We supply rigid manual wheelchairs to mobility dealers, who fit each one to its user and sell it on.
Their customers want to reach counters and talk at eye height. We need a battery-powered lift that clamps under a rigid manual wheelchair and raises chair and user together, supplied with its chair.

1. Volume: 100 sets a year.
2. Payload: 150 kg, counting the user and what he carries.
3. Lift: wheels at least 340 mm off the floor, within 45 s.
4. Charge: 15 lifts and descents.
5. Stability: with the user sitting upright at full height, it must stand a tilt of 10 degrees in any direction, as is asked of person hoists.
6. Use: floors up to 2 degrees out of level. The user may lean 100 mm forward as the wheels leave the floor.
7. Travel: when not lifting, the chair rolls as usual, with at least 50 mm clear under the lift, and passes a 760 mm doorway.
8. Loss of power must neither drop the user nor strand him in the air.
9. The lift comes off the chair by hand, without tools. It must not run unless it is properly fastened.
10. Interfaces: our chairs have a 35 mm axle tube with its centre 300 mm above the floor, 559 mm rims on 12.7 mm quick-release axles, and 125 mm casters.
11. Environment: rain, wet floors and street dirt.
12. Mass of chair and lift: 30 kg at most.
13. Cost to make: aim for 6,000 euros a set.
14. Maker: a machine shop that also bends and welds tube. No single tool may cost more than 3,000 euros, and one fitter does the assembly.

**Design reasoning**

## What the needs come to

I allow 23 kg for chair and lift, so the feet carry 173 kg, or 1,700 N. A seated user's weight lies ahead of the axle. I take the common centre of gravity as 125 mm ahead of the lift's middle and, at full height, about 960 mm up.

Room is the harder limit. Anything hung under the axle starts about 265 mm above the floor and must stow 50 mm clear of it. That leaves 215 mm, from which the lift must reach 605 mm.

## Getting 605 mm out of 215 mm

| Option | What it takes | Verdict |
|---|---|---|
| Telescopic columns | 215 mm tubes with 55 mm overlap gain 160 mm each, so four tubes per column | Play adds up over three joints |
| Scissor, 700 mm arms | Reaches 605 mm at 60 degrees, where its feet are 700 × cos 60 = 350 mm apart | Tips forward at atan((175 − 125) / 960) = 3 degrees, unless a base frame adds mass |
| Folding legs, gearbox in the knee | 388 N m; 9.7 kN on teeth at 40 mm radius | Heavy gearbox |
| Folding legs, screw actuators | 4.1 kN, shared by two screws | Chosen |

Each leg has a 318 mm thigh and a 360 mm shin. Knees that fold outward would swing past the casters into the footrest, so they fold inward. There they cross the middle of the chair. The legs therefore stand 85 mm to either side of it, and their 164 mm wide knuckles pass with 6 mm between them. The front leg is the rear one turned half round, so one set of parts, from hip bracket to foot, serves both.

## Thrust as the wheels leave the floor

The controller is to set the front foot 35 mm further out than the rear one, for the sake of forward tilt. The feet are then 559 mm apart, and the front one carries 0.69 × 1,700 = 1,170 N. It stands 333 mm from its knee, and the knee actuators push on a 95 mm arm: 1,170 × 333 / 95 = 4,100 N for the pair. If a leaning user put all 1,700 N on that foot, the pair would need 5,960 N.

Each actuator gives 2,400 N rated and 3,900 N at its current limit, so a pair gives 4,800 and 7,800 N. The lean draws on the short-time rating.

The feet stay nearly under the hips, so the hips mainly resist fore-and-aft push. At 10 degrees that is 295 N × 0.61 m = 180 N m. One hip pair gives 482 N m at full height.

## One drive end in eight places

The cost aim decides this: all eight actuators share motor, gears, case and cover, 800 sets a year. Only tube, screw, rod and switch strip come in two lengths, for 109 and 191 mm of stroke.

- **Motor and gears:** 50 W at 4,800 rpm is 0.1 N m. Two spur stages give 32 to 1.
- **Screw:** on a Tr12x2 with friction 0.15 and 90% gear efficiency, thrust is 0.1 × 32 × 0.9 / (0.0055 × 0.215) = 2,400 N. The thread's 3.3 degree lead is far below its friction angle, so it locks itself. A spring-applied brake backs it.
- **Bearing:** a double-row angular ball bearing takes the thrust; its static rating is still to be checked against the 3,900 N peak.
- **Rod:** 19 × 2 mm tube. Were the whole 519 mm between eyes bare rod, it would buckle at 9.9 kN.
- **Width:** the cases are 37 mm wide, and the two of a hip lie side by side at 39 mm pitch. Wider ones would push the leg apart.

## From foot to saddle

- **Foot:** 25.4 × 2 mm tube. With all 1,700 N on the inner pad, 56 mm beyond its clamp, it sees 120 MPa. The long end's pad stands 238 mm beyond, and 800 N there gives 240 MPa, the yield point; its load on uneven floors is still to be worked out.
- **Struts:** with all 1,700 N on one foot at lift-off, the bending at the knuckle's mouth reaches 363 N m. Three 19 × 3 mm struts sharing it equally would see 230 MPa. The outer ones take more, an estimated 300 MPa, so they are 7075.
- **Rails:** two per leg, 25.4 × 3 mm. At full height the front foot stands 268 mm beyond the saddle: 850 × 268 / 1,061 = 215 MPa. 6061 would leave a factor of 1.1; 7075 gives about 2.3. That is for equal halves; the chair's middle lies 85 mm beside the leg's, so the inner rail's larger share must be worked out. The holes for the saddle's screws lie near the tails, where bending is small.

## A chair that wants to roll on its axle

A user leaning forward puts 1,550 N × 0.209 m = 324 N m about the axle tube. Gripping the round tube would take 18.5 kN of friction. Instead, an arm welded to the tube stands on the saddle 72 mm ahead, with 4.5 kN on its toe. The axle then pulls up with 2.9 kN, which two jaws pass to their four levers. Should the levers loosen, the jaws' hooks under the saddle's ledges hold the axle.

## Power, cables and the way down

The 21.6 V, 3 Ah pack holds 65 Wh. A reserve pack, switched by its own button, lowers the chair in 75 s at 3 A, or 0.06 of its 0.35 Ah. For a dead motor or controller, a hex key winds each actuator at 0.39 mm a turn.

One 8-core cable runs from each actuator to an M12 socket on the control box. Knee cables follow a rail and the thigh's middle link; hip cables hang in a loop. None passes over the axle, so the chair lifts straight out. On the pendant, a rocker and a button must be held together.

## Making 100 a year

| Pieces | Material | Process and what it asks |
|---|---|---|
| Saddle, brackets, thigh plates and links, cases | 6061-T6 | Milled; corners to cutter radii |
| Knuckle | 7075-T6 | Milled; bored sockets |
| Rails, outer struts | 7075-T6 tube | Solution-treated, bent, then aged |
| Foot tubes, chair frame | 6061-T6 tube | Bent as T4, then aged; straights for the bender's grip |
| Actuator tubes | 6063-T6 | Extruded, about 160 m a year; one small die forms ribs and switch slot |
| Axle carriers | 5052-H32 | Laser-cut, bent |
| Gears | 16MnCr5 | Turned, hobbed, hardened |
| Pivot pins | Stainless 420 | Turned, hardened, ground |
| End caps | Acetal | Milled |
| Foot pads | EPDM | Moulded |

Motors, screws with nuts, bearings, bushes, packs, rear wheels and caster wheels are bought.

## Building and servicing

The fitter builds actuators first, then legs, then slides the legs onto the rails. The saddle screws are tightened once the legs are on, so that the rails settle in the brackets. A switch strip draws out once its end cap is off.

## Check against the brief

1. Volume: the processes suit it, but whether one fitter can build 100 a year isn't shown until assembly is timed; no tool is larger than the extrusion die or a rubber mould.
2. 150 kg: **missed in the axle carriers**; thrust met on paper, 4,100 of 4,800 N; foot, rails and screw bearing still to be worked out as said above, load and fatigue to be tested. The axle carriers are tightest, at an estimated 134 of 160 MPa, a factor of 1.2. They must grow from 8 to 12 mm thick, for at most 134 × 8 / 12 = 89 MPa; weight, bend radius and screws grow too. Still to be checked are the stress beside the welds to the axle tube, where 5052 softens to some 65 MPa, and whether plate so thick can be bent to the short crank.
3. Lift: 350 of 340 mm, where the controller is to end it, less the sag under load, which has yet to be calculated; the legs are drawn at their full reach, 379 mm. Time: 165 mm of knee stroke from the stowed position at 4.5 mm/s is 37 s, to be tested under load.
4. Charge: 220 W × the 33 s under load is 2.0 Wh up, and 65 W × 75 s is 1.4 Wh down. 15 × (2.0 + 1.4) = 51 of 65 Wh, to be tested.
5. Tilt: forward atan(187 / 961) = 11.0 degrees, but with only 18 mm to spare on an assumed centre of gravity; its true place, play and bending must be settled first, then tested. I keep the stance short so that the front foot stows behind the casters. With both feet alike and the lift run to 379 mm, the tilt would be only atan(152 / 990) = 8.7 degrees, so the controller must set the front foot 35 mm further out and end the lift at 350 mm. The joints have the range, and the foot lands no further out than it stows. A user who reaches 150 mm forward at full height on a 2 degree slope brings the weight to 125 + 130 + 35 = 290 mm; that lies beyond a foot at 277 mm, but 22 mm inside this one at 312 mm. From a reach of about 175 mm he can still tip it, and the controller cannot stop him. That stays open: the front foot must stand further out, or the buyer must say what reach he needs. Sideways it is atan(311 / 961) = 17.9 degrees, backward atan(402 / 961) = 22.7.
6. Slope and lean: 1,700 × 333 / 95 = 5,960 N needed. Starting from rest, at a thread friction of 0.2, the pair gives an estimated 6,300 N, so this is to be tested.
7. Travel: met, 56 mm clear and 687 mm wide over the push rims.
8. Power loss: met for a flat or failed main pack. With a dead controller, winding down takes a helper some 385 turns per knee actuator and at most 220 per hip actuator, a few at a time on each so that the chair stays level. A user alone is stranded until help comes, so the manual tells him to keep a phone at hand. This isn't solved until he can come down without the controller, or the buyer agrees to a helper.
9. By hand: met with four levers, a knob and a plug. Sensors block lifting unless both jaws are on their ledges; they don't see a loose lever, but the four hooks hold without it. Each bears 2,900 / 4 = 725 N, 5.6 mm off the middle of its 10.5 × 5 mm leg: 725 × 5.6 / 44 + 725 / 53 = 106 of 240 MPa. So this half is met on paper; that a jaw with loose levers stays on its ledges through a lift is to be tested.
10. Interfaces: met as drawn, with a 35 mm axle tube 678 − 379 = 299 mm up, 559 mm rims on 12.7 mm axles and 125 mm casters.
11. Rain: seals, gaskets and membrane vents fitted; to be tested.
12. Mass: estimated 23 kg, to be weighed.
13. Cost: not costed. The shared drive end, repeated leg and bent tube serve it.
14. Maker: the shop mills, turns, bends and welds; hobbing, heat treatment, anodising, extrusion, laser cutting, moulding, sewing and circuit boards go out. Tool prices and assembly time not costed.

## Open points

Not yet in the model that follows, and no release without them, since a user could fall:

- Thicker axle carriers, with their welds and bending checked.
- The front foot's 35 mm offset and the stop at 350 mm; the model moves both feet alike, up to 379 mm.
- Whatever points 2, 5 and 8 leave open.

design.py (build123d, millimetres) builds the pieces and their assembly, and ends with product, the parts list, where each made piece names the folder of its shop programs. Its other words: bodies: what moves as one, the first standing still; joins: how the copies of a body hold; joints: a tree, each at 0 in the pose drawn; stops: copies that meet at the end of a range; loops: pins that close a linkage; couples: gears, screws, belts and cables; cables: drawn only; order: each copy with the way it comes from, and how far; show: about six seconds of the product at work; carries: the load of its use; yearly: how many are made in a year; spec: the ratings, loads, sizes and flows of such a product; drives: what moves each axis; tools: tool points with their payload. Part 1 of 5:

FILE: design.py
"""Clamp-on wheelchair lift: two folding legs, each worked by two pairs of screw actuators, under a rigid chair."""
import math
from functools import cache

from build123d import *


def sin(angle):
    return math.sin(math.radians(angle))


def cos(angle):
    return math.cos(math.radians(angle))


def step(point, length, angle):
    return (point[0] + length * cos(angle), point[1] + length * sin(angle))


def slope(a, b):
    return math.degrees(math.atan2(b[1] - a[1], b[0] - a[0]))


def tangent(point, centre, r, side):
    """Where a line from the point touches the circle."""
    return step(centre, r, slope(centre, point) + side * math.degrees(math.acos(r / math.dist(point, centre))))


def jog(offset, angle, radius):
    """An S-bend that shifts a tube sideways: its moves, and the length that it takes."""
    straight = (abs(offset) - 2 * radius * (1 - cos(angle))) / sin(angle)
    way = math.copysign(angle, offset)
    return [(way, radius), straight, (-way, radius)], 2 * radius * sin(angle) + straight * cos(angle)


# ---- Legs: x outward, z up; the front leg is the rear one turned half round
LEG_X, LEG_Y = 3, 85
PAD_D, PAD_W = 50.8, 28
THIGH, THIGH_ANGLE = 318, 63.5
SHIN, SHIN_ANGLE = 360, -65
HIP = (267, PAD_D / 2 + THIGH * sin(THIGH_ANGLE) - SHIN * sin(SHIN_ANGLE))
KNEE = step(HIP, -THIGH, THIGH_ANGLE)
TAIL_ON_THIGH = (429, 9)
TAIL = step(step(KNEE, TAIL_ON_THIGH[0], THIGH_ANGLE), TAIL_ON_THIGH[1], THIGH_ANGLE + 90)
SHIN_PIN_AT = 118
SHIN_PIN = step(KNEE, SHIN_PIN_AT, SHIN_ANGLE)
HORN = (172, 682)  # the hip actuators hang here
HIP_RANGE, KNEE_RANGE = [-4, 56], [-2, 100]  # positive folds the leg; tyres and casters touch down at 55 and 89
PIN_D, PIN_PLAY, PIN_FILLET = 10, 0.04, 0.5
BUSH_D, BUSH_L, BUSH_GRIP = 12, 14, 0.04  # sintered bushes are sold oversize
SEAT_GRIP = 0.02  # seats for bearings and dowels are this much under size
HIP_ACTUATOR_Y, KNEE_ACTUATOR_Y = 19.5, 36

# ---- Thigh: X from the knee to the hip; corners are (x, y, radius)
PLATE_Y, PLATE_T, PLATE_POCKET, PLATE_PIN_DEPTH = 51, 15, 6, 4.5
PLATE_OUTLINE = [(-13, -13, 12.9), (12, -13, 20), (52, -4.5, 60), (130, -12, 300), (205, -23, 300), (325, -33, 150), (380, -26, 150), (446, -5, 14), (440, 25, 14),
                 (336, 7, 10), (328, 11, 6), (309, 11, 8), (300, -9, 5), (200, -3, 200), (130, 6, 300), (60, 12, 300), (-13, 13, 12.9)]  # sunk 6 beside the hip to clear the bracket at touchdown
PLATE_SLOT = [(292, -15, 3), (292, -23, 3), (198, -17.5, 2), (198, -12.5, 2)]
KNEE_POCKET = [(-10, -10, 9), (9, -10, 9), (32, -2, 2), (32, 3, 2), (9, 10, 9), (-10, 10, 9)]
TAIL_POCKET = [(345, -28, 2.5), (380, -23, 100), (442.5, -3, 11.5), (437.5, 21.5, 11.5), (362, 8.5, 3), (345, -8, 3)]
TAIL_WINDOWS = [[(349, -21, 2), (382, -7, 2), (349, -8, 2)], [(391, -2, 2), (417, -4, 2), (415, 14, 2)], [(360, -1, 2), (382, 0, 2), (403, 14.5, 2)]]
HIP_RECESS = [(286, 20), (286, -6), (305, -12.5, 10), (331, -12.5, 12), (335, 20)]
HIP_RECESS_DEPTH = 9
LINK = math.hypot(*TAIL_ON_THIGH)
LINK_H, LINK_T, LINK_KNEE_T, LINK_TAIL_T = 24, 10, 19.6, 52.4
LINK_SLOTS = [(60, 150), (165, 235), (250, 315)]
LINK_FORK, LINK_WINDOW = 325, [(352, 0, 2.5), (412, 15, 3), (412, -15, 3)]

# ---- Shin: X from the knee to the foot, Y outward, Z across
STRUT_D, STRUT_WALL, STRUT_Y, STRUT_TOP, STRUT_BEND_AT = 19, 3, 69, 42, 131
TEE_Y, TEE_FLOOR, TEE_H, TEE_D, TEE_RING, TEE_W, TEE_EAR, TEE_SCREW, TEE_PIN, TEE_GAP = 151, 15, 33, 25, 32, 13, 19.5, 16.2, 25, 0.4
TEE_SHOULDER, TEE_CAP_T = 12, 9
STRUT_JOG, STRUT_RUN = jog(TEE_Y - STRUT_Y, 35, 120)
OUTER_STRUT = [STRUT_BEND_AT - STRUT_TOP, *STRUT_JOG, SHIN - TEE_FLOOR - STRUT_BEND_AT - STRUT_RUN]
ARCH_H, ARCH_LEAN, ARCH_FLAT, ARCH_ANGLE = 68, 18, 39, 49  # the bender grips 1.5 diameters between bends
TUBE_BEND = 56  # the tightest that 25.4 tube bears
ARCH_TOP = (SHIN - ARCH_H * cos(ARCH_LEAN), ARCH_H * sin(ARCH_LEAN))
MIDDLE_TOP, MIDDLE_BEND_AT = (91, -10), 178
MIDDLE_JOG, MIDDLE_RUN = jog(ARCH_TOP[1] - MIDDLE_TOP[1], 33, 40)
MIDDLE_STRUT = [MIDDLE_BEND_AT - MIDDLE_TOP[0], *MIDDLE_JOG, ARCH_TOP[0] - TEE_FLOOR - MIDDLE_BEND_AT - MIDDLE_RUN]
TUBE_D, TUBE_WALL, FOOT_WALL = 25.4, 3, 2
FOOT_SHORT, FOOT_LONG, FOOT_RING_AT, PAD_END = 238, 405, 214, 5
ARCH_UP, ARCH_RUN = jog(ARCH_H, ARCH_ANGLE, TUBE_BEND)
FOOT_TUBE = [FOOT_SHORT - ARCH_RUN - ARCH_FLAT / 2, *ARCH_UP, ARCH_FLAT, *jog(-ARCH_H, ARCH_ANGLE, TUBE_BEND)[0], FOOT_LONG - ARCH_RUN - ARCH_FLAT / 2]
KNUCKLE_W, KNUCKLE_GAP, KNUCKLE_BACK, KNUCKLE_FLOOR, KNUCKLE_END, SOCKET_INNER = 101.6, 73, -16, -11, 128, 56.5
KNUCKLE_SIDE = [(-37, -2), (-17, KNUCKLE_BACK), (KNUCKLE_END, KNUCKLE_BACK), (KNUCKLE_END, 13), (0, 13, 40), (-37, 6, 4)]
SHIN_LUG_R, SHIN_LUG_END = 10, KNUCKLE_END + 0.3  # the lugs are round about the shin pins, so the knee actuators' covers clear them as far as the stop
KNUCKLE_NOTCH, NOTCH_FILLET = [(58, 20), (92, KNUCKLE_FLOOR, 8), (99, KNUCKLE_FLOOR, 4), (113, SHIN_LUG_R, 9), (SHIN_LUG_END, SHIN_LUG_R, SHIN_LUG_R), (SHIN_LUG_END, -5)], 2.5  # the knee actuators' cases swing in it
KNUCKLE_FLOORS = [(-45, 1), (-27, -5), (-13, -12.5)]  # room for the hip rods and the middle link
KNUCKLE_WINDOW, SOCKET_FROM = (36, 94), 50
SOCKET_WINDOW, SOCKET_WINDOW_TO, SOCKET_WEB = (64, 106), STRUT_Y + 1, 5  # open to the back, where it shows the strut; a web closes its far side for strength
KNUCKLE_ROUND, KNUCKLE_ROUND_END = 4, 41  # the edges of nose and back, as far as the sockets
SOCKET_D, SOCKET_PLAY, SOCKET_R = 26, 0.1, 12
SOCKET_OUTER = STRUT_Y + SOCKET_D / 2
MIDDLE_SOCKET, MIDDLE_WINDOW = (KNUCKLE_WINDOW[1], KNUCKLE_END), (105, 118)
STRUT_PIN_D, STRUT_PIN_L, OUTER_PIN_AT, MIDDLE_PIN_AT = 6, 28, 57, 100  # the struts are pinned at their tips, where they don't bend, and are whole at the sockets' mouths
SHIN_PIN_END, SHIN_SET_SCREW = 18.5, 23.5

# ---- Actuator: Z from the base eye along the screw, X toward the motor
CASE_W, CASE_BACK, COVER_Z, COVER_TOP, CASE_TOP, GEAR_ROOF, GEAR_ROOM = 37, -20, 11, 16, 46, 30, 32.4
PAPER_T, FOAM_T, LAND_H, LAND_R = 0.5, 1.5, 1, 2.8  # the cover lies on a paper gasket; the tube stands on two lands at each end, with a foam gasket round its bore
CASE_Z = COVER_TOP + PAPER_T
LUG_R, VENT_Z, VENT_D, VENT_PITCH, VENT_L = 9, 7, 6, 0.75, 3.5
MODULE, GEAR_SHIFT, BACKLASH = 0.5, 0.35, 0.04
MOTOR_TEETH, WHEEL_TEETH, PINION_TEETH, OUTPUT_TEETH = 10, 62, 12, 62
IDLER_X = MODULE * (PINION_TEETH + OUTPUT_TEETH) / 2
MOTOR_X = IDLER_X + MODULE * (MOTOR_TEETH + WHEEL_TEETH) / 2
GEAR_Z, WHEEL_W, MOTOR_PINION_W, IDLER_L = COVER_TOP + 0.3, 4, 5, 13.4
IDLER_D, IDLER_GRIP, IDLER_BUSH_L, IDLER_ENDS = 5, 0.03, 5, (COVER_Z - GEAR_Z, IDLER_L + 4.5)
CRANK_HEX, CRANK_DEPTH, CRANK_ROOM = 2.5, 3.5, 5  # with the vent out, a hex bit in the idler winds an actuator whose motor has failed; the brake slips at 0.3 N m there
OUTPUT_Z, OUTPUT_W, OUTPUT_HUB, HUB_FILLET, OUTPUT_RECESS, JOURNAL_D, JOURNAL_FLAT = 22.3, 7, 11, 0.8, (16, 2.5), 8, 3.2
BEARING_D, BEARING_W, BEARING_TOP, CLIP_T, CLIP_GROOVE = 22, 11, 43, 1, (23, 1.1)  # groove for circlip DIN 472 22 x 1
BEARING_Z, BEARING_SEAT = BEARING_TOP - BEARING_W, BEARING_D - SEAT_GRIP / 2
BREATHER_D, CASE_BREATHER, COVER_BREATHER = 2.5, step((0, 0), CLIP_GROOVE[0] / 2, -45), (IDLER_X - 4.4, 0)  # the stroke's air passes beside the sealed bearing, and beside the idler's bush to the vent
AIR_GROOVE_W, AIR_GROOVE_DEPTH = 3, 1  # in the cover, under the idler's wheel and out past its rim
MOTOR_D, MOTOR_L, MOTOR_Z, MOTOR_SCREW_Y, MOTOR_SHAFT, BRAKE_L, SENSOR_L = 30, 48, 38, 10.5, 2.5, 11, 7
CAN_L, CAN_BORE, CAN_END, SPIGOT_H = 65, 34, 1.5, 5
PORTS, PORT_THREAD = [(-16, 10), (-16, -10)], 12
COVER_SCREWS = [(44.5, 11), (44.5, -11)]
ENTRY_X, ENTRY_W, ENTRY_TOP, ENTRY_HEAD, ENTRY_SQUEEZE = 46, 9, 31, 7, 1.12  # the slot for the cable's moulded bush, and how much larger that is
NOSE = MOTOR_X + CASE_W / 2
WIRE_ROOF, WIRE_R, WIRE_W, WIRE_Y, WELL_Y, STRIP_SOCKET_X = 33, 14.1, 3.1, 6.5, 7.1, -14.4
STRIP_SOCKET, STRIP_PIN, STRIP_PIN_PITCH = (3, 4.4, 6), 0.5, 2
RIBBON_X, RIBBON_W, RIBBON_ROOF = MOTOR_X + 17.1, 8.2, 36
SLEEVE_W, SLEEVE_WALL, NUT_D, CAP_T = 28, 2, 22.6, 8
RIB_R, RIB_W, RIB_PLAY = 9.9, 3, 0.15
ROD_D, ROD_WALL, ROD_THREAD, EYE_L, EYE_END, EYE_SPIGOT = 19, 2, 16, 12, 10, 12
SCREW_D, SCREW_LEAD, TIP_D, TIP_THREAD, TIP_WASHER_T, TIP_NUT_H = 12, 2, 6, 5.5, 1.6, 3
SAFETY_D, SAFETY_L, SAFETY_THREAD, FLANGE_L, NUT_SPIGOT, GUIDE_L, MAGNET = 19.4, 13, 6, 6, 14, 8, (4, 2)
NUT_HOME, NUT_STACK = BEARING_TOP + CLIP_T, SAFETY_L + FLANGE_L
ACTUATOR = {"Hip": dict(closed=235, stroke=109, sleeve=164, drawn=math.dist(HORN, KNEE)),
            "Knee": dict(closed=328, stroke=191, sleeve=244, drawn=math.dist(SHIN_PIN, TAIL))}
STRIP_X, STRIP_T, STRIP_W = -17.9, 2, 8
REED_L, REED_W, REED_BEYOND = 10, 2.5, 2  # a switch opens 4 before the magnet is level with it, so 2 before the stroke ends; the legs are clear of the frame as far as the stops
MAGNET_Z = NUT_HOME + SAFETY_L + FLANGE_L / 2
THRUST, PEAK_THRUST, STROKE_SPEED = 2400, 3900, 4.5  # N and mm/s: 0.1 N m at 2.7 A, and 0.17 at the limit of 4.5 A, through 32 to 1 into Tr12x2, greased bronze at a friction of 0.15
# At lift-off the front knee pair needs 4100 N, and 5400 N with the rider leaning 100 forward on a slope of 2 degrees; from rest, at a friction of 0.2, it gives 6300 N

# ---- Frame of the lift
RAIL_Z, RAIL_Y, RAIL_HIP_Y, RAIL_FROM, RAIL_BEND_AT, RAIL_TO = 644, 55, 68, -75, 55, 238
RAIL_JOG, RAIL_RUN = jog(RAIL_HIP_Y - RAIL_Y, 10, 160)
RAIL = [RAIL_BEND_AT - RAIL_FROM, *RAIL_JOG, RAIL_TO - RAIL_BEND_AT - RAIL_RUN]
RINGS, RING_W, RING_D, RING_BORE, RING_CHEEK = (172, 232), 12, 33, TUBE_D + 0.2, 30
WEB_Y, WEB_T, HORN_PIN_DEPTH = 41, 11, 5
WEB_OUTLINE = [(160, 625, 5), (197, 625, 20), (RAIL_TO, 637), (RAIL_TO, RAIL_Z + RING_D / 2), (224, RAIL_Z + RING_D / 2, 8), (202, 667, 30), (184, 692, 10), (161, 692, 10)]
WEB_WINDOW = [(183, 634, 4), (200, 634, 6), (221, 639, 4), (221, 654, 4), (183, 660, 5)]
HIP_LUG_Y, HIP_LUG_T, HIP_LUG_R = 52.5, 7, 11
HIP_PIN_D, HIP_PIN_DEPTH, HIP_FLANGE = 12, 2, (17, 1.5)
RAIL_NUT_D, RAIL_NUT_L = TUBE_D - 2 * TUBE_WALL - 0.2, 2 * (RAIL_TO - RINGS[1])
AXLE_X, AXLE_Z, AXLE_D, AXLE_WALL, AXLE_HALF = -13, 678, 35, 4, 165
SADDLE_W, SADDLE_MIDDLE, SADDLE_WAIST, SADDLE_HALF, SADDLE_TOP, SADDLE_BOTTOM, SADDLE_SCREW = 64, 57, 42, 155, 670, 642, 22
SADDLE_FRONT, SADDLE_BACK = AXLE_X - SADDLE_W / 2, AXLE_X + SADDLE_W / 2
SADDLE_SINK, SADDLE_NUT_L = (11, 6.5), 16
RELIEF_HALF, SADDLE_RELIEFS = 35, [(-14, 13), (-2, 8), (10, 4)]  # the front hip actuators swing up into these steps (edge, height)
CLAMP_Y, CLAMP_W, CLAMP_HALF, CLAMP_TOP, CLAMP_FOOT, CLAMP_SCREW, CLAMP_SINK, CLAMP_THREAD, LINER_T = 53, 18, 30, 28, 21, 23.5, (11.5, 1.5), 14, 1.5
LEDGE_Y, LEDGE_T, HOOK_Y, HOOK_T, HOOK_PLAY, HOOK_R, CLAMP_SLIDE = (37, 51), 6, (-17, -6.5), 5, 0.5, 1.6, 15  # each jaw hooks under two ledges of the saddle, inboard of the hip motors' swing
HOOK_X, HOOK_Z = SADDLE_W / 2 + HOOK_R + HOOK_T, SADDLE_TOP - AXLE_Z - LEDGE_T - HOOK_PLAY - HOOK_T
JAW_MAGNET, JAW_MAGNET_AT, SENSOR, SENSOR_IN, SENSOR_Z = (3, 3), (35.5, -9), (4, 19), 10, 653  # a reed sensor under each jaw's rear hook
KEY_X, KEY_D, KEY_L = -23, 6, 20  # only the raised front corner of an axle carrier clears this dowel, so the lift seats one way round
PITCH_Y, PITCH_T, PITCH_TOE, PITCH_HEEL, PITCH_TOP, PITCH_FOOT, PITCH_RELIEF = -7.5, 15, -78, 30, 32, 12, 2  # an arm on the axle stands on the saddle and its ear, and takes the rider's pitching moment
EAR_W, EAR_FILLET = 13, 6.5
TIE_X, TIE_T, TIE_RING, TIE_H, TIE_POST = 44, 14, 31, 22, 24
TIE_ARCH = (71, 11.5)  # the rear hip actuators swing up under it
RAILS_Y = [-LEG_Y - RAIL_Y, -LEG_Y + RAIL_Y, LEG_Y - RAIL_Y, LEG_Y + RAIL_Y]

# ---- Boxes: outlines in x and z; neither reaches over the axle, which lifts straight out of the saddle
BOX_BEVEL, LID_T, GASKET_T, GASKET_GAP = 5, 4, 1, 0.8
LUG_LOW, LUG_SCREW_Z, LUG_SCREW_Y, LUG_THREAD = 658, 663.5, (-6.5, 3), 14  # each box stands on a lug that is screwed to the saddle
GLAND_D, GLAND_PITCH, GLAND_IN, GLAND_OUT = 12, 1.5, 8, 22  # M12x1.5
CONTROL_Y, CONTROL_T, CONTROL_FLOOR, CONTROL_FRONT, CONTROL_TOP = -159, 28.5, 3, 5.5, 781
CONTROL_OUTLINE = [(CONTROL_FRONT, CONTROL_TOP), (89, CONTROL_TOP), (104, 766), (104, 685), (89, SADDLE_TOP), (CONTROL_FRONT, SADDLE_TOP)]
CONTROL_LUG = (SADDLE_BACK, TIE_X - TIE_T / 2)
CONTROL_BOSS = [(12, 727, 5), (20, 733, 3), (20, 743, 3), (12, 749, 5)]
CONTROL_ROOM = [(12, 777, 5), (81.5, 777, 5), (100, 758.5, 5), (100, 692.5, 5), (81.5, 674, 5), (12, 674, 5), *CONTROL_BOSS]
CONTROL_WELL = [(12, 766, 5), (23, 766, 3), (23, 777, 5), (71, 777, 5), (71, 766, 3), (92.5, 766, 5), (100, 758.5, 5), (100, 692.5, 5), (92.5, 685, 5), (71, 685, 3), (71, 674, 5), (23, 674, 5), (23, 685, 3),
                (12, 685, 5), *CONTROL_BOSS]  # leaves four ledges for the board
CONTROL_SCREWS = [(9.5, 777), (93.5, 771), (93.5, 680), (9.5, 674)]
KEEPER_FRONT, KEEPER_LOW, KEEPER_WALL, KEEPER_R, KEEPER_CORNER = -41, SADDLE_TOP + 1, 4, AXLE_D / 2 + 1, (6, 10)
KEEPER_OUTLINE = [(KEEPER_FRONT, KEEPER_LOW + KEEPER_CORNER[1]), (KEEPER_FRONT, 767), (-27, CONTROL_TOP), (CONTROL_FRONT, CONTROL_TOP), (CONTROL_FRONT, AXLE_Z + KEEPER_R),
                  (AXLE_X - KEEPER_R, AXLE_Z + KEEPER_R, KEEPER_R), (AXLE_X - KEEPER_R, KEEPER_LOW), (KEEPER_FRONT + KEEPER_CORNER[0], KEEPER_LOW)]  # parted from the box so that it comes off by its knob
KEEPER_ROOM = [(-37, 701, 5), (-37, 765, 5), (-25, 777, 5), (-1.5, 777, 5), (-1.5, 701, 5)]
KNOB_Z, KNOB_DEPTH, KNOB_L, KNOB_THREAD, KEEPER_PIN_Z, KEEPER_PIN = 738, 18, 54, 9.5, 764, (4, 10)
BOARD_AT, BOARD_T, BOARD_Z = (99, 675), 1.6, 7  # its X points forward
BOARD_OUTLINE = [(0, 19, 2), (19, 0, 2), (86, 0, 4.5), (86, 50, 2), (77.5, 57, 2), (77.5, 69, 2), (86, 76, 2), (86, 101, 4.5), (19, 101, 2), (0, 82, 2)]
BOARD_HOLES = [(23, 5), (81, 5), (81, 96), (23, 96)]
JACK_PITCH, JACK_CORNER, JACK_D = 21, (9, 45), 8.4  # M12 sockets stand on the board and reach through the lid, clear of the hip motors' swing and of the axle carrier
JACK_GRID = {(i, k): (JACK_CORNER[0] + i * JACK_PITCH, JACK_CORNER[1] + k * JACK_PITCH) for i in range(3) for k in range(3)}
JACKS = [JACK_GRID[0, 0], JACK_GRID[1, 1], JACK_GRID[0, 1], JACK_GRID[1, 2], JACK_GRID[1, 0], JACK_GRID[2, 1], (71.5, 40.5), JACK_GRID[2, 0]]  # rear knees, rear hips, front knees, front hips
JACK_TURNS, BRIDGE_BESIDE = (0, 180, 0, 0, 0, 0, -90, 180), (JACK_PITCH / 2, -JACK_PITCH / 2)  # each socket is turned with the bridge beside it
BRIDGES = [step(jack, math.hypot(*BRIDGE_BESIDE), slope((0, 0), BRIDGE_BESIDE) + turn) for jack, turn in zip(JACKS, JACK_TURNS)]
BATTERY_JACK, HAND_JACK = (75, 18), JACK_GRID[2, 2]
POWER_PIN_R, POWER_PIN_HOLE, POWER_PIN_ANGLES = 3.2, 1.7, (180, -108, 108, -36, 36)  # the battery socket's pins, M12 L-coded
GAP_PAD = (10, 10, 4.5)
BATTERY_Y, BATTERY_T, BATTERY_FLOOR = 125, 69.5, 4
BATTERY_OUTLINE = [(-111, SADDLE_TOP), (-122, 681), (-122, 727), (-111, 738), (-35, 738), (-35, SADDLE_TOP)]  # ends ahead of the axle
BATTERY_LUG = (SADDLE_FRONT - 12, SADDLE_FRONT)
BATTERY_ROOM = [(-115.5, 734, 8.1), (-41.5, 734, 8.1), (-41.5, 674, 8.1), (-115.5, 674, 8.1)]
BATTERY_SCREWS = [(-38.5, 674), (-38.5, 734), (-118.5, 685), (-118.5, 723)]
PACK, PACK_AT, FUSE, FUSE_AT, GUARD, GUARD_AT, CHARGE_AT, BATTERY_GLAND = (70, 56, 42), (-78.5, 704), (14, 30, 8), (-105, 714), (22, 7, 6), (-79, 725), (-52, 722), (-95, 61)
RESERVE, RESERVE_AT, LOWERING_AT = (66, 46, 10), (-78.5, 708), (-53, 688)  # a second pack and its button bring the chair down
PAD, CHARGE_HOLE = (26, 24, 16), 8.4
CABLE_D, RAIL_CABLE_TIE, LINK_CABLE_TIES, LINK_TIE_Y = 5, 140, (110, 200), -11

# ---- Hand control: a pendant, parked below the right tyre's crown and out of the way of a transfer. X forward along the seat, Y toward the left
HOLDER_T, HOLDER_Y, HOLDER_DROP, HOLDER_LIP, HOLDER_SCREWS, HOLDER_EDGE, HOLDER_CORNER = 1.5, -187, 30, 11, (248, 146), 7, 4
HOLDER_CHEEK, HAND_MAGNET, HAND_MAGNETS, HAND_MAGNET_Z, HAND_PAD = (162, 232), (12, 3), (174, 220), 17, 2
HAND_FROM, HAND_TO, HAND_W, HAND_H, HAND_WALL, HAND_ROOF = 147, 247, 40, 34, 2.5, 3
HAND_Y = HOLDER_Y - HOLDER_T - HAND_PAD - HAND_W / 2
ENABLE_X, ROCKER_X, STOP_X, SWITCH_D, SHROUD = 165, 194, 227, 16, (26, 22, 5.5)
HAND_SCREWS = [(x, HAND_Y + y) for x in (HAND_FROM + 4.5, HAND_TO - 4.5) for y in (4.5 - HAND_W / 2, HAND_W / 2 - 4.5)]
HAND_CABLE_HOLE = (10, 68)  # in the right axle carrier: diameter, and height over the axle

# ---- Chair
FRAME_D, FRAME_WALL, FRAME_Y, DUMP, FRAME_ANGLE, TAPER = 32, 2, 170, 9, 94, 3  # the front legs draw in by TAPER
SEAT_END = (86, 819)
SEAT_RAIL, FRAME_BEND, FRONT_LEG = 434.5, 100, 248
SIDE_FRAME = [SEAT_RAIL, (FRAME_ANGLE, FRAME_BEND), FRONT_LEG]
FRAME_DROP = FRAME_BEND * (1 - cos(FRAME_ANGLE)) + FRONT_LEG * sin(FRAME_ANGLE)
SEAT_SCREWS = (426, 350, 248, 146, 92, 38)  # forward from the rail's end
RIVET_NUT_D, RIVET_NUT_L, RIVET_NUT_THREAD = 7, 11, 6
SEAT_FROM, SEAT_TO, SEAT_T, SEAT_STRIP, SEAT_SEAM = 25, 452, 1.5, (14, 3), 12
SEAT_HEM, SEAT_WASHER = 2 * SEAT_T + SEAT_STRIP[1], (13, 3)
SLING = [FRAME_Y + SEAT_STRIP[0] / 2, (180, (SEAT_STRIP[1] + SEAT_T) / 2), SEAT_STRIP[0] + 1, *jog(SEAT_STRIP[1] - 0.05, 30, 3)[0], SEAT_SEAM]  # from the middle, round the strip and back to the seam
BRACE_AT, BRACE_DROP, BRACE_ANGLE, BRACE_R, BRACE_WALL = 292, 48, 60, TUBE_BEND, 3
BRACE_END = (BRACE_DROP - BRACE_R * (1 - cos(BRACE_ANGLE))) / sin(BRACE_ANGLE)
BRACE = [BRACE_END, (BRACE_ANGLE, BRACE_R), 2 * (FRAME_Y - BRACE_END * cos(BRACE_ANGLE) - BRACE_R * sin(BRACE_ANGLE)), (BRACE_ANGLE, BRACE_R), BRACE_END]
CARRIER_Y, CARRIER_T, CARRIER_R, CARRIER_ANGLE, CARRIER_WEB, CARRIER_TAB, CARRIER_KNEE = 103, 8, 12, 65, (-25, 30), (-9, 15), 27.5
CARRIER_FRONT, CARRIER_WIDE_TO, CARRIER_TAPER = 160, 65, 42  # a carrier is twice as wide where it is cranked, and the pitching moment twists it
CARRIER_TAB_Y = FRAME_Y - FRAME_D / 2 - CARRIER_T / 2
REST_D, REST_WALL, REST_IN, REST_DROP, REST_R, REST_COPE = 19, 1.5, 45, 110, 40, 19.2
REST_Y, REST_TILT = FRAME_Y - FRAME_DROP * sin(TAPER), math.degrees(math.asin(sin(TAPER) * sin(FRAME_ANGLE)))
FOOTREST = [REST_IN + REST_DROP - REST_R, (90, REST_R), 2 * (REST_Y - REST_R), (90, REST_R), REST_IN + REST_DROP - REST_R]
LOOP_Y, LOOP_L, LOOP_R, REST_BAR_AT = 85, 145, 50, 56
FOOT_LOOP = [LOOP_L - LOOP_R, (90, LOOP_R), 2 * (LOOP_Y - LOOP_R), (90, LOOP_R), LOOP_L - LOOP_R]
COPE_TRIM = 3  # coped tubes are sawn short, which blunts their horns
COLLAR_H, COLLAR_IN = 8, 22
ARM_UP, ARM_SECTION, ARM_Y = 47, (28, 20, 2, 6), 196
CASTER_SLEEVE, HOUSING = (180, 214, 26), (32, 30, 28)
SLIT_ANGLE, SLIT_W, PINCH_LUG, PINCH_AT = 60, 3.2, (26, 18, 14), (20.5, 17)
FORK_W, FORK_GAP, FORK_COLLAR, FORK_BEVEL, FORK_CROWN, FORK_AXLE = 41, 31, (36, 12), 12, 29, (15, -105)
FORK_OUTLINE = [(-21, -12), (20, -12), (20, -50, 60), (30, -88, 25), (24, -129, 11), (1, -127, 11), (2, -93, 30), (-21, -50, 40)]
FORK_WINDOW = [(-10, -32, 3), (8, -32, 3), (10, -54, 30), (16, -80, 2.5), (8, -80, 2.5), (-10, -45, 20)]
STEM_D, STEM_BEARING_D, STEM_BEARING_W, STEM_SPACER_L, STEM_WASHER_T = 12, 28, 8, 11, 2  # two 6001 bearings
STEM_STACK = 2 * STEM_BEARING_W + STEM_SPACER_L
FORK_SEAT, FORK_SHOULDER = STEM_BEARING_D - SEAT_GRIP, STEM_BEARING_D - 4
FORK_HOLES = [(17, -92), (13, -118)]
CASTER_D, CASTER_W = 125, 25
POST_FOOT, POST_LEAN, POST_L, POST_BOLTS, POST_PIN, POST_HOLES = (79.5, 840), 7, 258, (10, 31, 67), 87, (114, 138)
BACK_SCREW_AT, BACK_SLEEVE_R = 235, 18
BACK_BAR_AT, BACK_BAR_OUT = 153, 70  # the rigidiser makes a portal of the two posts
BACK_BAR = [BACK_BAR_OUT - REST_R, (90, REST_R), 2 * (FRAME_Y - REST_R), (90, REST_R), BACK_BAR_OUT - REST_R]
RAIL_BOLTS, RAIL_HOLE, HINGE_Y, HINGE_T, HINGE_STOP = (62, 12), 214, 191, 5, (63, 851)
HINGE_OUTLINE = [(15, 821, 7), (82, 810, 8), (101, 854, 6), (94, 917, 8), (78, 915, 7), (61, 857, 45), (17, 840, 7)]
CAMBER, HUB_FROM, HUB_L, HUB_D, WHEEL_AT = 4, 208, 108, 23, 67
PLUG_COLLAR, PLUG_NOSE, PLUG_IN, PLUG_PIN, PLUG_BORE = (40, 22), 34, 50, 35, 20
WHEEL_AXLE_D, RECEIVER = 12.7, 36  # half-inch quick-release axle
CROSS_PIN_D = 6
TYRE_R, TYRE_D, RIM_IN, RIM_W, SPOKES = 292, 25.4, 268, 22, 14
PUSH_R, PUSH_D, PUSH_WALL, PUSH_OUT, PUSH_POSTS, PUSH_FIRST, TAB_T = 263, 19, 1.5, 41, 7, 40, 3
PUSH_POST_D, PUSH_POST_L, PUSH_SPIGOT, PUSH_THREAD = 8, PUSH_OUT - PUSH_D / 2 - 2 - TAB_T, (5, 2), 11
LIFT = AXLE_Z + WHEEL_AT * sin(CAMBER) - TYRE_R * cos(CAMBER) - TYRE_D / 2  # tyres and casters stand this high, 379
CASTER = (-405, 229, LIFT + CASTER_D / 2 - FORK_AXLE[1])  # top of the fork
SOCKET_AT = (-402, CASTER[2] + 17)

LEAD_IN = 0.5
STRETCH = 0.975  # the bore of a soft piece, to the tube that it grips
CLEAR = {3: 3.4, 4: 4.5, 5: 5.5, 6: 6.6, 8: 9}
PITCH = {3: 0.5, 4: 0.7, 5: 0.8, 6: 1, 8: 1.25, 10: 1.5, 12: 1.75}
X, Y, Z = Vector(1, 0, 0), Vector(0, 1, 0), Vector(0, 0, 1)


# ---- Sketch and feature helpers
def outline(corners):
    """A flat face through corners (x, y) or (x, y, radius)."""
    points, ends = [Vector(c[0], c[1]) for c in corners], []
    for k, corner in enumerate(corners):
        p, r = points[k], corner[2] if len(corner) > 2 else 0
        a, b = (points[k - 1] - p).normalized(), (points[(k + 1) % len(points)] - p).normalized()
        half = math.acos(max(-1, min(1, a.dot(b)))) / 2
        t = r / math.tan(half)
        ends.append((p + a * t, p + (a + b).normalized() * (r / math.sin(half) - r) if r else None, p + b * t))
    edges = []
    for k, (start, middle, end) in enumerate(ends):
        if middle is not None:
            edges.append(Edge.make_three_point_arc(start, middle, end))
        if (ends[(k + 1) % len(ends)][0] - end).length > 1e-6:
            edges.append(Edge.make_line(end, ends[(k + 1) % len(ends)][0]))
    face = Face(Wire(edges))
    return face if face.normal_at().Z > 0 else -face


def oblong(x0, x1, y0, y1, r=0):
    return outline([(x0, y0, r), (x1, y0, r), (x1, y1, r), (x0, y1, r)])


def disc(x, y, d):
    return Pos(x, y) * Face(Wire.make_circle(d / 2))


def hexagon(flats):
    return outline([step((0, 0), flats / 2 / cos(30), 60 * k) for k in range(6)])


def flatted(d, flat):
    """A round with a flat toward X."""
    return disc(0, 0, d) & oblong(-d, flat, -d, d)


def pad(face, start, end, plane=Plane.XY, mode=Mode.ADD):
    """Extrudes a sketch from start to end along its plane's normal."""
    extrude(plane.offset(start) * face, end - start, dir=plane.z_dir, mode=mode)


def pocket(face, start, end, plane=Plane.XY):
    pad(face, start, end, plane, Mode.SUBTRACT)


def spin(corners, mode=Mode.ADD):
    """Revolves a half section (radius, z) about Z."""
    revolve(Plane.XZ * outline(corners), Axis.Z, mode=mode)


def bore(at, along, d, depth, mode=Mode.SUBTRACT):
    add(Solid.make_cylinder(d / 2, depth, Plane(Vector(at), z_dir=along)), mode=mode)


def boss(at, along, d, length):
    bore(at, along, d, length, Mode.ADD)


def tapped(at, along, d, depth):
    """A blind thread, and the tap drill's run beyond it."""
    bore(at, along, d, depth)
    bore(at, along, d - PITCH[d], depth + 2.5 * PITCH[d])


def countersink(at, along, d):
    add(Solid.make_cone(d / 2, 0, d / 2, Plane(Vector(at), z_dir=along)), mode=Mode.SUBTRACT)


def sunk(at, along, d, depth):
    """A clearance hole with a countersink for ISO 10642."""
    bore(at, along, CLEAR[d], depth)
    countersink(at, along, 2.24 * d)


def seat(at, along, d, depth):
    """A bore with a lead-in."""
    bore(at, along, d, depth)
    add(Solid.make_cone(d / 2 + LEAD_IN, d / 2, LEAD_IN, Plane(Vector(at), z_dir=along)), mode=Mode.SUBTRACT)


def centre_line(moves):
    """A bent tube's centre line from the origin along X: a number is a straight, a pair is (angle toward Y, radius)."""
    p, heading, edges = (0, 0), 0, []
    for move in moves:
        if isinstance(move, tuple):
            side = math.copysign(90, move[0])
            centre = step(p, move[1], heading + side)
            middle, end = (step(centre, move[1], heading - side + move[0] * part) for part in (0.5, 1))
            edges.append(Edge.make_three_point_arc(p, middle, end))
            heading += move[0]
        else:
            end = step(p, move, heading)
            edges.append(Edge.make_line(p, end))
        p = end
    return Wire(edges)


def bent(moves, d, wall):
    ring = Face(Wire.make_circle(d / 2, Plane.YZ), [Wire.make_circle(d / 2 - wall, Plane.YZ)])
    sweep(ring, centre_line(moves))


def teeth(module, count, shift):
    """Involute gear, 20 degrees, with a gap on X."""
    pitch = module * count / 2
    base, tip, root = pitch * cos(20), pitch + module * (1 + shift), pitch - module * (1.25 - shift)
    involute = lambda r: math.degrees(math.tan(t := math.acos(min(1, base / r))) - t)
    width = math.degrees((module * (math.pi / 2 + 2 * shift * math.tan(math.radians(20))) - BACKLASH) / (2 * pitch)) + involute(pitch)
    low, edges = max(base, root), []
    for k in range(count):
        flank = lambda r, side, n=k: step((0, 0), r, 360 * (n + 0.5) / count + side * (width - involute(r)))
        edges += [Edge.make_three_point_arc(*(flank(r, side) for r in (low, (low + tip) / 2, tip))) for side in (-1, 1)]
        edges += [Edge.make_line(flank(tip, -1), flank(tip, 1)), Edge.make_line(flank(root, 1), flank(root, -1, k + 1))]
        edges += [Edge.make_line(flank(root, side), flank(low, side)) for side in (-1, 1) if low > root]
    return Face(Wire(edges))


def tip_d(module, count, shift):
    return module * (count + 2 + 2 * shift)


SIDE = Plane((0, 0, 0), x_dir=X, z_dir=-Y)  # sketch x and z, extrude toward -y
END = Plane.YZ  # sketch y and z, extrude along x


# ---- Actuator pieces
def case_outline():
    return outline([(CASE_BACK, -CASE_W / 2, 4), (NOSE, -CASE_W / 2, CASE_W / 2), (NOSE, CASE_W / 2, CASE_W / 2), (CASE_BACK, CASE_W / 2, 4)])


def sleeve_corners():
    r = SLEEVE_W / 2
    return [(CASE_BACK, -r, 3), (r, -r, r), (r, r, r), (CASE_BACK, r, 3)]


def sleeve_room_corners():
    """Three ribs key the nut against turning; the T-slot takes the switch strip."""
    r, w = SLEEVE_W / 2 - SLEEVE_WALL, RIB_W / 2
    flank = math.degrees(math.asin(w / r))
    half = [(RIB_R, w), *(step((0, 0), r, flank + k * (90 - 2 * flank) / 5) for k in range(6)), (w, RIB_R), (-w, RIB_R), (-w, r), (-8.5, r), (-12, 7),
            (-12, 2.8), (STRIP_X + STRIP_T + 0.1, 2.8), (STRIP_X + STRIP_T + 0.1, STRIP_W / 2 + 0.15), (STRIP_X - 0.1, STRIP_W / 2 + 0.15)]
    return half + [(x, -y) for x, y in reversed(half)]


def lands(grown=0):
    """Round the two screws at a tube's end."""
    return [oblong(x - CASE_W / 2, x + LAND_R + grown, *sorted((y - math.copysign(LAND_R + grown, y), 3 * y)), LAND_R + grown) for x, y in PORTS]


def make_gear_case():
    with BuildPart() as case:
        pad(case_outline(), CASE_Z, CASE_TOP)
        for land in lands():
            pad(land & outline(sleeve_corners()), CASE_TOP, CASE_TOP + LAND_H)
        pad(disc(MOTOR_X, 0, CAN_BORE - 0.05), CASE_TOP, CASE_TOP + SPIGOT_H)
        seat((MOTOR_X, 0, CASE_TOP + SPIGOT_H), -Z, MOTOR_D + 0.2, CASE_TOP + SPIGOT_H - MOTOR_Z)
        seat((0, 0, CASE_TOP), -Z, BEARING_SEAT, CASE_TOP - BEARING_Z)
        bore((0, 0, BEARING_TOP), Z, *CLIP_GROOVE)
        bore((*CASE_BREATHER, GEAR_ROOF), Z, BREATHER_D, CASE_TOP - GEAR_ROOF)
        for x in (0, IDLER_X):
            pocket(disc(x, 0, GEAR_ROOM), CASE_Z, GEAR_ROOF)
        pocket(oblong(28, ENTRY_X, -WELL_Y, WELL_Y, 1.6), CASE_Z, ENTRY_TOP)
        pocket(oblong(ENTRY_X - 4, MOTOR_X + CASE_W, -ENTRY_W / 2, ENTRY_W / 2), CASE_Z, ENTRY_TOP)
        bore((0, 0, CASE_Z), Z, 18.5, BEARING_Z - CASE_Z)
        bore((MOTOR_X, 0, CASE_Z), Z, 10, MOTOR_Z - CASE_Z)
        seat((IDLER_X, 0, GEAR_ROOF), Z, IDLER_D + 2, IDLER_BUSH_L + 1)
        pocket((disc(0, 0, 2 * WIRE_R + WIRE_W) - disc(0, 0, 2 * WIRE_R - WIRE_W)) - oblong(0, GEAR_ROOM, -GEAR_ROOM, WIRE_Y), GEAR_ROOF, WIRE_ROOF)  # the strip socket's leads are potted in here before the gears go in
        pocket(oblong(11, 31, WIRE_Y - WIRE_W / 2, WIRE_Y + WIRE_W / 2, WIRE_W / 2), GEAR_ROOF, WIRE_ROOF)
        bore((STRIP_SOCKET_X, 0, GEAR_ROOF), Z, WIRE_W - 0.2, CASE_TOP - GEAR_ROOF)
        pocket(Pos(STRIP_SOCKET_X, 0) * oblong(-WIRE_W / 2, WIRE_W / 2, -(STRIP_SOCKET[1] + WIRE_W) / 2, (STRIP_SOCKET[1] + WIRE_W) / 2, WIRE_W / 2), CASE_TOP - STRIP_SOCKET[2], CASE_TOP)
        pocket(oblong(RIBBON_X - WIRE_W, RIBBON_X, -RIBBON_W / 2, RIBBON_W / 2, WIRE_W / 2), RIBBON_ROOF, CASE_TOP + SPIGOT_H)  # the cable's cores go up beside the motor
        pocket(oblong(MOTOR_X, RIBBON_X, -RIBBON_W / 2, RIBBON_W / 2, 2.05), ENTRY_TOP, RIBBON_ROOF)  # from the back of the bush, and over it
        for x, y in PORTS:
            bore((x, y, CASE_Z), Z, CLEAR[3], CASE_TOP + LAND_H - CASE_Z)
        for x, y in COVER_SCREWS:
            tapped((x, y, CASE_Z), Z, 3, 8)
        for y in (-MOTOR_SCREW_Y, MOTOR_SCREW_Y):
            bore((MOTOR_X, y, CASE_Z), Z, 6, MOTOR_Z - 4 - CASE_Z)
            bore((MOTOR_X, y, CASE_Z), Z, CLEAR[3], MOTOR_Z - CASE_Z)
    return case.part


def make_case_cover():
    w = BUSH_L / 2
    with BuildPart() as cover:
        pad(case_outline(), COVER_Z, COVER_TOP)
        pad(outline([(-LUG_R, COVER_Z), (-LUG_R, -LUG_R, LUG_R), (LUG_R, -LUG_R, LUG_R), (LUG_R, COVER_Z)]), -w, w, SIDE)
        pad(outline([(0, -w), (IDLER_X + w, -w, w), (IDLER_X + w, w, w), (0, w)]), VENT_Z, COVER_Z)
        seat((0, w, 0), -Y, BUSH_D, BUSH_L)
        seat((IDLER_X, 0, COVER_TOP), -Z, IDLER_D + 2, IDLER_BUSH_L + 0.7)
        bore((IDLER_X, 0, VENT_Z), Z, VENT_D, COVER_Z - VENT_Z)  # M6x0.75
        bore((*COVER_BREATHER, COVER_TOP), -Z, BREATHER_D, IDLER_BUSH_L + 0.7)
        pocket(oblong(0, IDLER_X, -AIR_GROOVE_W / 2, AIR_GROOVE_W / 2, AIR_GROOVE_W / 2), COVER_TOP - AIR_GROOVE_DEPTH, COVER_TOP)
        for x, y in PORTS + COVER_SCREWS:
            sunk((x, y, COVER_Z), Z, 3, COVER_TOP - COVER_Z)
    return cover.part


def make_cover_gasket():
    with BuildPart() as gasket:
        pad(case_outline(), 0, PAPER_T)
        for x, d in ((0, GEAR_ROOM - 4), (IDLER_X, GEAR_ROOM)):
            bore((x, 0, 0), Z, d, PAPER_T)
        pocket(oblong(IDLER_X, MOTOR_X + 5, -5, 5, 4.9), 0, PAPER_T)
        for x, y in PORTS + COVER_SCREWS:
            bore((x, y, 0), Z, 3.2, PAPER_T)
    return gasket.part


def make_tube_gasket():
    """Closed-cell EPDM sponge, squeezed by a third."""
    w = STRIP_W / 2 + 0.15
    with BuildPart() as gasket:
        pad(outline(sleeve_corners()), 0, FOAM_T)
        bore((0, 0, 0), Z, SLEEVE_W - 2 * SLEEVE_WALL, FOAM_T)
        for face in (oblong(STRIP_X - 0.1, 0, -w, w, 0.5), *lands(0.1)):
            pocket(face, 0, FOAM_T)
    return gasket.part


def make_vent_plug():
    """Its membrane lets the rod's stroke breathe and keeps water out; z = 0 on its seal."""
    with BuildPart() as vent:
        pad(hexagon(10), 0, 2)
        boss((0, 0, 0), Z, 9.5, 3.2)
        boss((0, 0, 0), -Z, VENT_D, VENT_L)
    return vent.part


CAN_OUTSIDE = [(CASE_W / 2, 0), (CASE_W / 2, CAN_L - 0.5), (CASE_W / 2 - 0.5, CAN_L)]
CAN_INSIDE = [(CAN_BORE / 2 + 0.4, 0), (CAN_BORE / 2, 0.4), (CAN_BORE / 2, CAN_L - CAN_END)]


def make_motor_can():
    with BuildPart() as can:
        spin([*CAN_OUTSIDE, (0, CAN_L), (0, CAN_L - CAN_END), *reversed(CAN_INSIDE)])
    return can.part


def tube_length(kind):
    return ACTUATOR[kind]["sleeve"] - 2 * LAND_H


def outer_tube(kind):
    length = tube_length(kind)
    with BuildPart() as tube:
        pad(outline(sleeve_corners()), 0, length)
        pocket(outline(sleeve_room_corners()), 0, length)
        for x, y in PORTS:
            tapped((x, y, 0), Z, 3, PORT_THREAD)
            tapped((x, y, length), -Z, 3, PORT_THREAD)
    return tube.part


def make_hip_outer_tube():
    return outer_tube("Hip")


def make_knee_outer_tube():
    return outer_tube("Knee")


SEAL_GROOVE = (22.4, 2.5)  # for O-ring 19 x 2


def make_end_cap():
    with BuildPart() as cap:
        pad(outline(sleeve_corners()), 0, CAP_T)
        for land in lands():
            pad(land & outline(sleeve_corners()), -LAND_H, 0)
        seat((0, 0, 0), Z, ROD_D + 0.2, CAP_T)
        bore((0, 0, (CAP_T - SEAL_GROOVE[1]) / 2), Z, *SEAL_GROOVE)
        for x, y in PORTS:
            sunk((x, y, CAP_T), -Z, 3, CAP_T + LAND_H)
    return cap.part


def rod_length(kind):
    return ACTUATOR[kind]["closed"] - EYE_L - NUT_HOME - NUT_STACK


def rod(kind):
    length = rod_length(kind)
    with BuildPart() as tube:
        boss((0, 0, 0), Z, ROD_D, length)
        bore((0, 0, 0), Z, ROD_D - 2 * ROD_WALL, length)
        bore((0, 0, 0), Z, ROD_THREAD, NUT_SPIGOT + 2)  # M16x1
        bore((0, 0, length), -Z, ROD_THREAD, NUT_SPIGOT + 2)
    return tube.part


def make_hip_rod():
    return rod("Hip")


def make_knee_rod():
    return rod("Knee")

EYE_SHANK = [(7.2, -EYE_L - EYE_SPIGOT), (8, -EYE_L - EYE_SPIGOT + 0.8), (8, -EYE_L - 2), (7.2, -EYE_L - 2), (7.2, -EYE_L)]  # M16x1 with its relief
EYE_HEAD = [(ROD_D / 2, -EYE_L), (ROD_D / 2, EYE_END - 3), (ROD_D / 2 - 3, EYE_END)]


def make_rod_eye():
    with BuildPart() as eye:
        spin([(0, -EYE_L - EYE_SPIGOT), *EYE_SHANK, *EYE_HEAD, (0, EYE_END)])
        bore((0, -ROD_D, 0), Y, BUSH_D, 2 * ROD_D)
    return eye.part


GUIDE_D = ROD_D - 2 * ROD_WALL - 0.2


def make_tip_guide():
    with BuildPart() as guide:
        boss((0, 0, 0), Z, GUIDE_D, GUIDE_L)
        chamfer(guide.edges().filter_by(GeomType.CIRCLE).sort_by(Axis.Z)[-1], 0.5)
        bore((0, 0, 0), Z, TIP_D + 0.1, GUIDE_L)
    return guide.part


STRIP_END, STRIP_PLUG_L = 0.2, 3.5


def reed_places(kind):
    """Along the switch strip."""
    return [MAGNET_Z - CASE_TOP + z for z in (-REED_BEYOND, ACTUATOR[kind]["stroke"] + REED_BEYOND)]


def switch_strip(kind):
    """A circuit board, so that no wire lies in the tube. It plugs into the gear case, and draws out of its slot once the end cap is off."""
    with BuildPart() as strip:
        pad(oblong(STRIP_END, ACTUATOR[kind]["sleeve"] - STRIP_END, -STRIP_W / 2, STRIP_W / 2), 0, STRIP_T)
    return strip.part


def make_strip_plug():
    """z = 0 on the socket's face."""
    w, long, deep = STRIP_SOCKET
    with BuildPart() as plug:
        pad(oblong(-w / 2, w / 2, -long / 2, long / 2), STRIP_END, STRIP_PLUG_L)
        for s in (1, -1):
            boss((0, s * STRIP_PIN_PITCH / 2, STRIP_END), -Z, STRIP_PIN, deep - 2)
    return plug.part


def make_strip_socket():
    w, long, deep = STRIP_SOCKET
    with BuildPart() as socket:
        pad(oblong(-w / 2, w / 2, -long / 2, long / 2), -deep, 0)
        for s in (1, -1):
            seat((0, s * STRIP_PIN_PITCH / 2, 0), -Z, STRIP_PIN + 0.1, deep - 1)
    return socket.part


def make_hip_switch_strip():
    return switch_strip("Hip")


def make_knee_switch_strip():
    return switch_strip("Knee")


def make_motor_pinion():
    with BuildPart() as pinion:
        pad(teeth(MODULE, MOTOR_TEETH, GEAR_SHIFT), 0, MOTOR_PINION_W)
        bore((0, 0, 0), Z, MOTOR_SHAFT, MOTOR_PINION_W)
    return pinion.part


def make_idler_wheel():
    with BuildPart() as wheel:
        pad(teeth(MODULE, WHEEL_TEETH, -GEAR_SHIFT), 0, WHEEL_W)
        bore((0, 0, 0), Z, IDLER_D, WHEEL_W)
    return wheel.part


def make_idler_pinion():
    """One with its shaft, whose lower end shows in the cover."""
    low, high = IDLER_ENDS
    with BuildPart() as pinion:
        boss((0, 0, low), Z, IDLER_D - PIN_PLAY, high - low)
        chamfer(pinion.edges().filter_by(GeomType.CIRCLE), 0.2)
        boss((0, 0, 0), Z, IDLER_D + IDLER_GRIP, WHEEL_W)  # pressed into the idler wheel
        pad(teeth(MODULE, PINION_TEETH, GEAR_SHIFT), WHEEL_W, IDLER_L)
        bore((0, 0, low), Z, CRANK_HEX, CRANK_ROOM)
        pocket(hexagon(CRANK_HEX), low, low + CRANK_DEPTH)
    return pinion.part


def make_output_gear():
    with BuildPart() as gear:
        pad(teeth(MODULE, OUTPUT_TEETH, -GEAR_SHIFT), 0, OUTPUT_W)
        spin([(0, 0), (OUTPUT_HUB, 0), (OUTPUT_HUB, OUTPUT_W), (OUTPUT_HUB / 2, OUTPUT_W, HUB_FILLET), (OUTPUT_HUB / 2, BEARING_Z - OUTPUT_Z), (0, BEARING_Z - OUTPUT_Z)])
        pocket(flatted(JOURNAL_D + 0.04, JOURNAL_FLAT + 0.04), 0, BEARING_Z - OUTPUT_Z)
        spin([(0, 0), (OUTPUT_RECESS[0] / 2, 0), (OUTPUT_RECESS[0] / 2, OUTPUT_RECESS[1], HUB_FILLET), (0, OUTPUT_RECESS[1])], Mode.SUBTRACT)
    return gear.part


GEAR_NUT_Z = OUTPUT_Z + OUTPUT_RECESS[1]


def screw_ends(kind):
    """The lower tip, the lower shoulder, the end of the Tr12x2 and the upper tip."""
    top = NUT_HOME + NUT_STACK + NUT_SPIGOT + ACTUATOR[kind]["stroke"]
    return GEAR_NUT_Z + 1.5 - TIP_THREAD, GEAR_NUT_Z + 1.5, top, top + GUIDE_L + TIP_THREAD


def lead_screw(kind):
    """Rolled Tr12x2 with machined ends, M6 on both; z as in the actuator."""
    (low, shoulder, top, tip), r = screw_ends(kind), (JOURNAL_D + 0.006) / 2  # k5 in the bearing
    with BuildPart() as screw:
        spin([(0, low), (TIP_D / 2, low), (TIP_D / 2, shoulder), (r, shoulder), (r, BEARING_TOP), (SCREW_D / 2, BEARING_TOP), (SCREW_D / 2, top), (TIP_D / 2, top), (TIP_D / 2, tip), (0, tip)])
        pocket(oblong(JOURNAL_FLAT, 9, -9, 9), CASE_Z, BEARING_Z)
    return screw.part


def make_drive_nut():
    """Bronze; its flange runs on the outer tube's ribs and carries the magnet."""
    w = RIB_W / 2 + RIB_PLAY
    with BuildPart() as nut:
        boss((0, 0, 0), Z, NUT_D, FLANGE_L)
        boss((0, 0, -SAFETY_THREAD), Z, ROD_THREAD, SAFETY_THREAD + FLANGE_L + NUT_SPIGOT)
        bore((0, 0, -SAFETY_THREAD), Z, SCREW_D + 0.1, SAFETY_THREAD + FLANGE_L + NUT_SPIGOT)
        for angle in (-90, 0, 90):
            pocket(Rot(0, 0, angle) * oblong(RIB_R - RIB_PLAY, NUT_D, -w, w), 0, FLANGE_L)
        bore((-NUT_D / 2, 0, FLANGE_L / 2), X, MAGNET[0] + 0.1, MAGNET[1] + 0.2)
    return nut.part


def make_safety_nut():
    """Screwed to the drive nut; its thread runs free, and takes push or pull if that one's strips."""
    with BuildPart() as nut:
        boss((0, 0, 0), Z, SAFETY_D, SAFETY_L)
        bore((0, 0, 0), Z, SCREW_D + 0.1, SAFETY_L)
        bore((0, 0, SAFETY_L), -Z, ROD_THREAD, SAFETY_THREAD + 1)
    return nut.part


def make_bearing_clip():
    """DIN 472 22 x 1, as it sits in its groove."""
    with BuildPart() as clip:
        pad(disc(0, 0, CLIP_GROOVE[0]) - disc(0.5, 0, BEARING_D - 3.6) - oblong(0, BEARING_D, -2, 2), 0, CLIP_T)
    return clip.part


def ring(bore_d, outside, length):
    with BuildPart() as part:
        boss((0, 0, 0), Z, outside, length)
        bore((0, 0, 0), Z, bore_d, length)
    return part.part


def plain_bush(bore_d, length):
    r, outside = bore_d / 2, (bore_d + 2 + BUSH_GRIP) / 2
    with BuildPart() as part:
        spin([(r + 0.4, 0), (outside, 0), (outside, length), (r + 0.4, length), (r, length - 0.4), (r, 0.4)])
    return part.part


def bearing(bore_d, outside, w):
    """The inner ring, and the outer one with its seals."""
    inside, lip, r = (2 * bore_d + outside) / 6, (bore_d + 3 * outside) / 8, outside / 2
    with BuildPart() as outer:
        spin([(inside, 0.4), (lip, 0.4), (lip, 0), (r, 0), (r, w), (lip, w), (lip, w - 0.4), (inside, w - 0.4)])
    return ring(bore_d, 2 * inside - 0.1, w), outer.part


def make_motor_stator():
    with BuildPart() as stator:
        boss((0, 0, 0), Z, MOTOR_D, MOTOR_L)
        boss((0, 0, 0), -Z, 9.9, 2)
        bore((0, 0, 6), Z, 20.6, MOTOR_L - 12)
        bore((0, 0, -2), Z, 4.06, MOTOR_L + 2)
        for y in (-MOTOR_SCREW_Y, MOTOR_SCREW_Y):
            bore((0, y, 0), Z, 3, 5)
    return stator.part


def make_motor_rotor():
    """Shaft and armature, with the brake disc and the encoder magnet on its tail."""
    low, brake = GEAR_Z - MOTOR_Z, MOTOR_L + BRAKE_L
    with BuildPart() as rotor:
        spin([(0, low), (MOTOR_SHAFT / 2, low), (MOTOR_SHAFT / 2, low + MOTOR_PINION_W), (2, low + MOTOR_PINION_W), (2, 6.1), (10, 6.1), (10, MOTOR_L - 6.1), (2, MOTOR_L - 6.1), (2, MOTOR_L + 1.2), (10, MOTOR_L + 1.2),
              (10, MOTOR_L + 2.8), (2, MOTOR_L + 2.8), (2, brake + 1), (6, brake + 1), (6, brake + 4), (0, brake + 4)])
    return rotor.part


def make_motor_brake():
    with BuildPart() as brake:
        boss((0, 0, 0), Z, MOTOR_D - 2, BRAKE_L)
        bore((0, 0, 1), Z, 21, 2)
        bore((0, 0, 0), Z, 5, BRAKE_L)
    return brake.part


def make_hall_encoder():
    with BuildPart() as encoder:
        boss((0, 0, 0), Z, MOTOR_D - 4, SENSOR_L)
        bore((0, 0, 0), Z, 14, 5)
    return encoder.part


def make_cable_bush():
    """Moulded onto the cable, which leaves its head toward -Z; the cover squeezes it into the case's slot, either way up. z = 0 at its middle."""
    w, h = ENTRY_SQUEEZE * ENTRY_W / 2, ENTRY_SQUEEZE * (ENTRY_TOP - CASE_Z) / 2
    with BuildPart() as bush:
        pad(oblong(ENTRY_X, NOSE, -w, w), -h, h)
        pad(oblong(ENTRY_X - 1.5, ENTRY_X, -w - 0.8, w + 0.8), -h, h)
        pad(oblong(NOSE, NOSE + ENTRY_HEAD, -w - 1, w + 1, 3), -h, h)
    return bush.part


def block(x, y, z):
    with BuildPart() as part:
        Box(x, y, z, align=(Align.CENTER, Align.CENTER, Align.MIN))
    return part.part


# ---- Leg pieces
def thigh_plate(side):
    """side 1 has its outer face toward +Z."""
    with BuildPart() as plate:
        pad(outline(PLATE_OUTLINE), 0, PLATE_T)
        for corners in (KNEE_POCKET, TAIL_POCKET):
            pocket(outline(corners), PLATE_T - PLATE_POCKET, PLATE_T)
        for corners in (PLATE_SLOT, *TAIL_WINDOWS):
            pocket(outline(corners), 0, PLATE_T)
        pocket(outline(HIP_RECESS), 0, HIP_RECESS_DEPTH)
        bore((THIGH, 0, HIP_RECESS_DEPTH), Z, HIP_PIN_D, HIP_PIN_DEPTH)
        sunk((THIGH, 0, PLATE_T), -Z, 5, PLATE_T)
        for x, y in ((0, 0), TAIL_ON_THIGH):
            seat((x, y, 0), Z, PIN_D, PLATE_PIN_DEPTH)
            bore((x, y, 0), Z, CLEAR[5], PLATE_T)
        if side < 0:
            mirror(about=Plane.XY, mode=Mode.REPLACE)
    return plate.part


def make_left_thigh_plate():
    return thigh_plate(1)


def make_right_thigh_plate():
    return thigh_plate(-1)
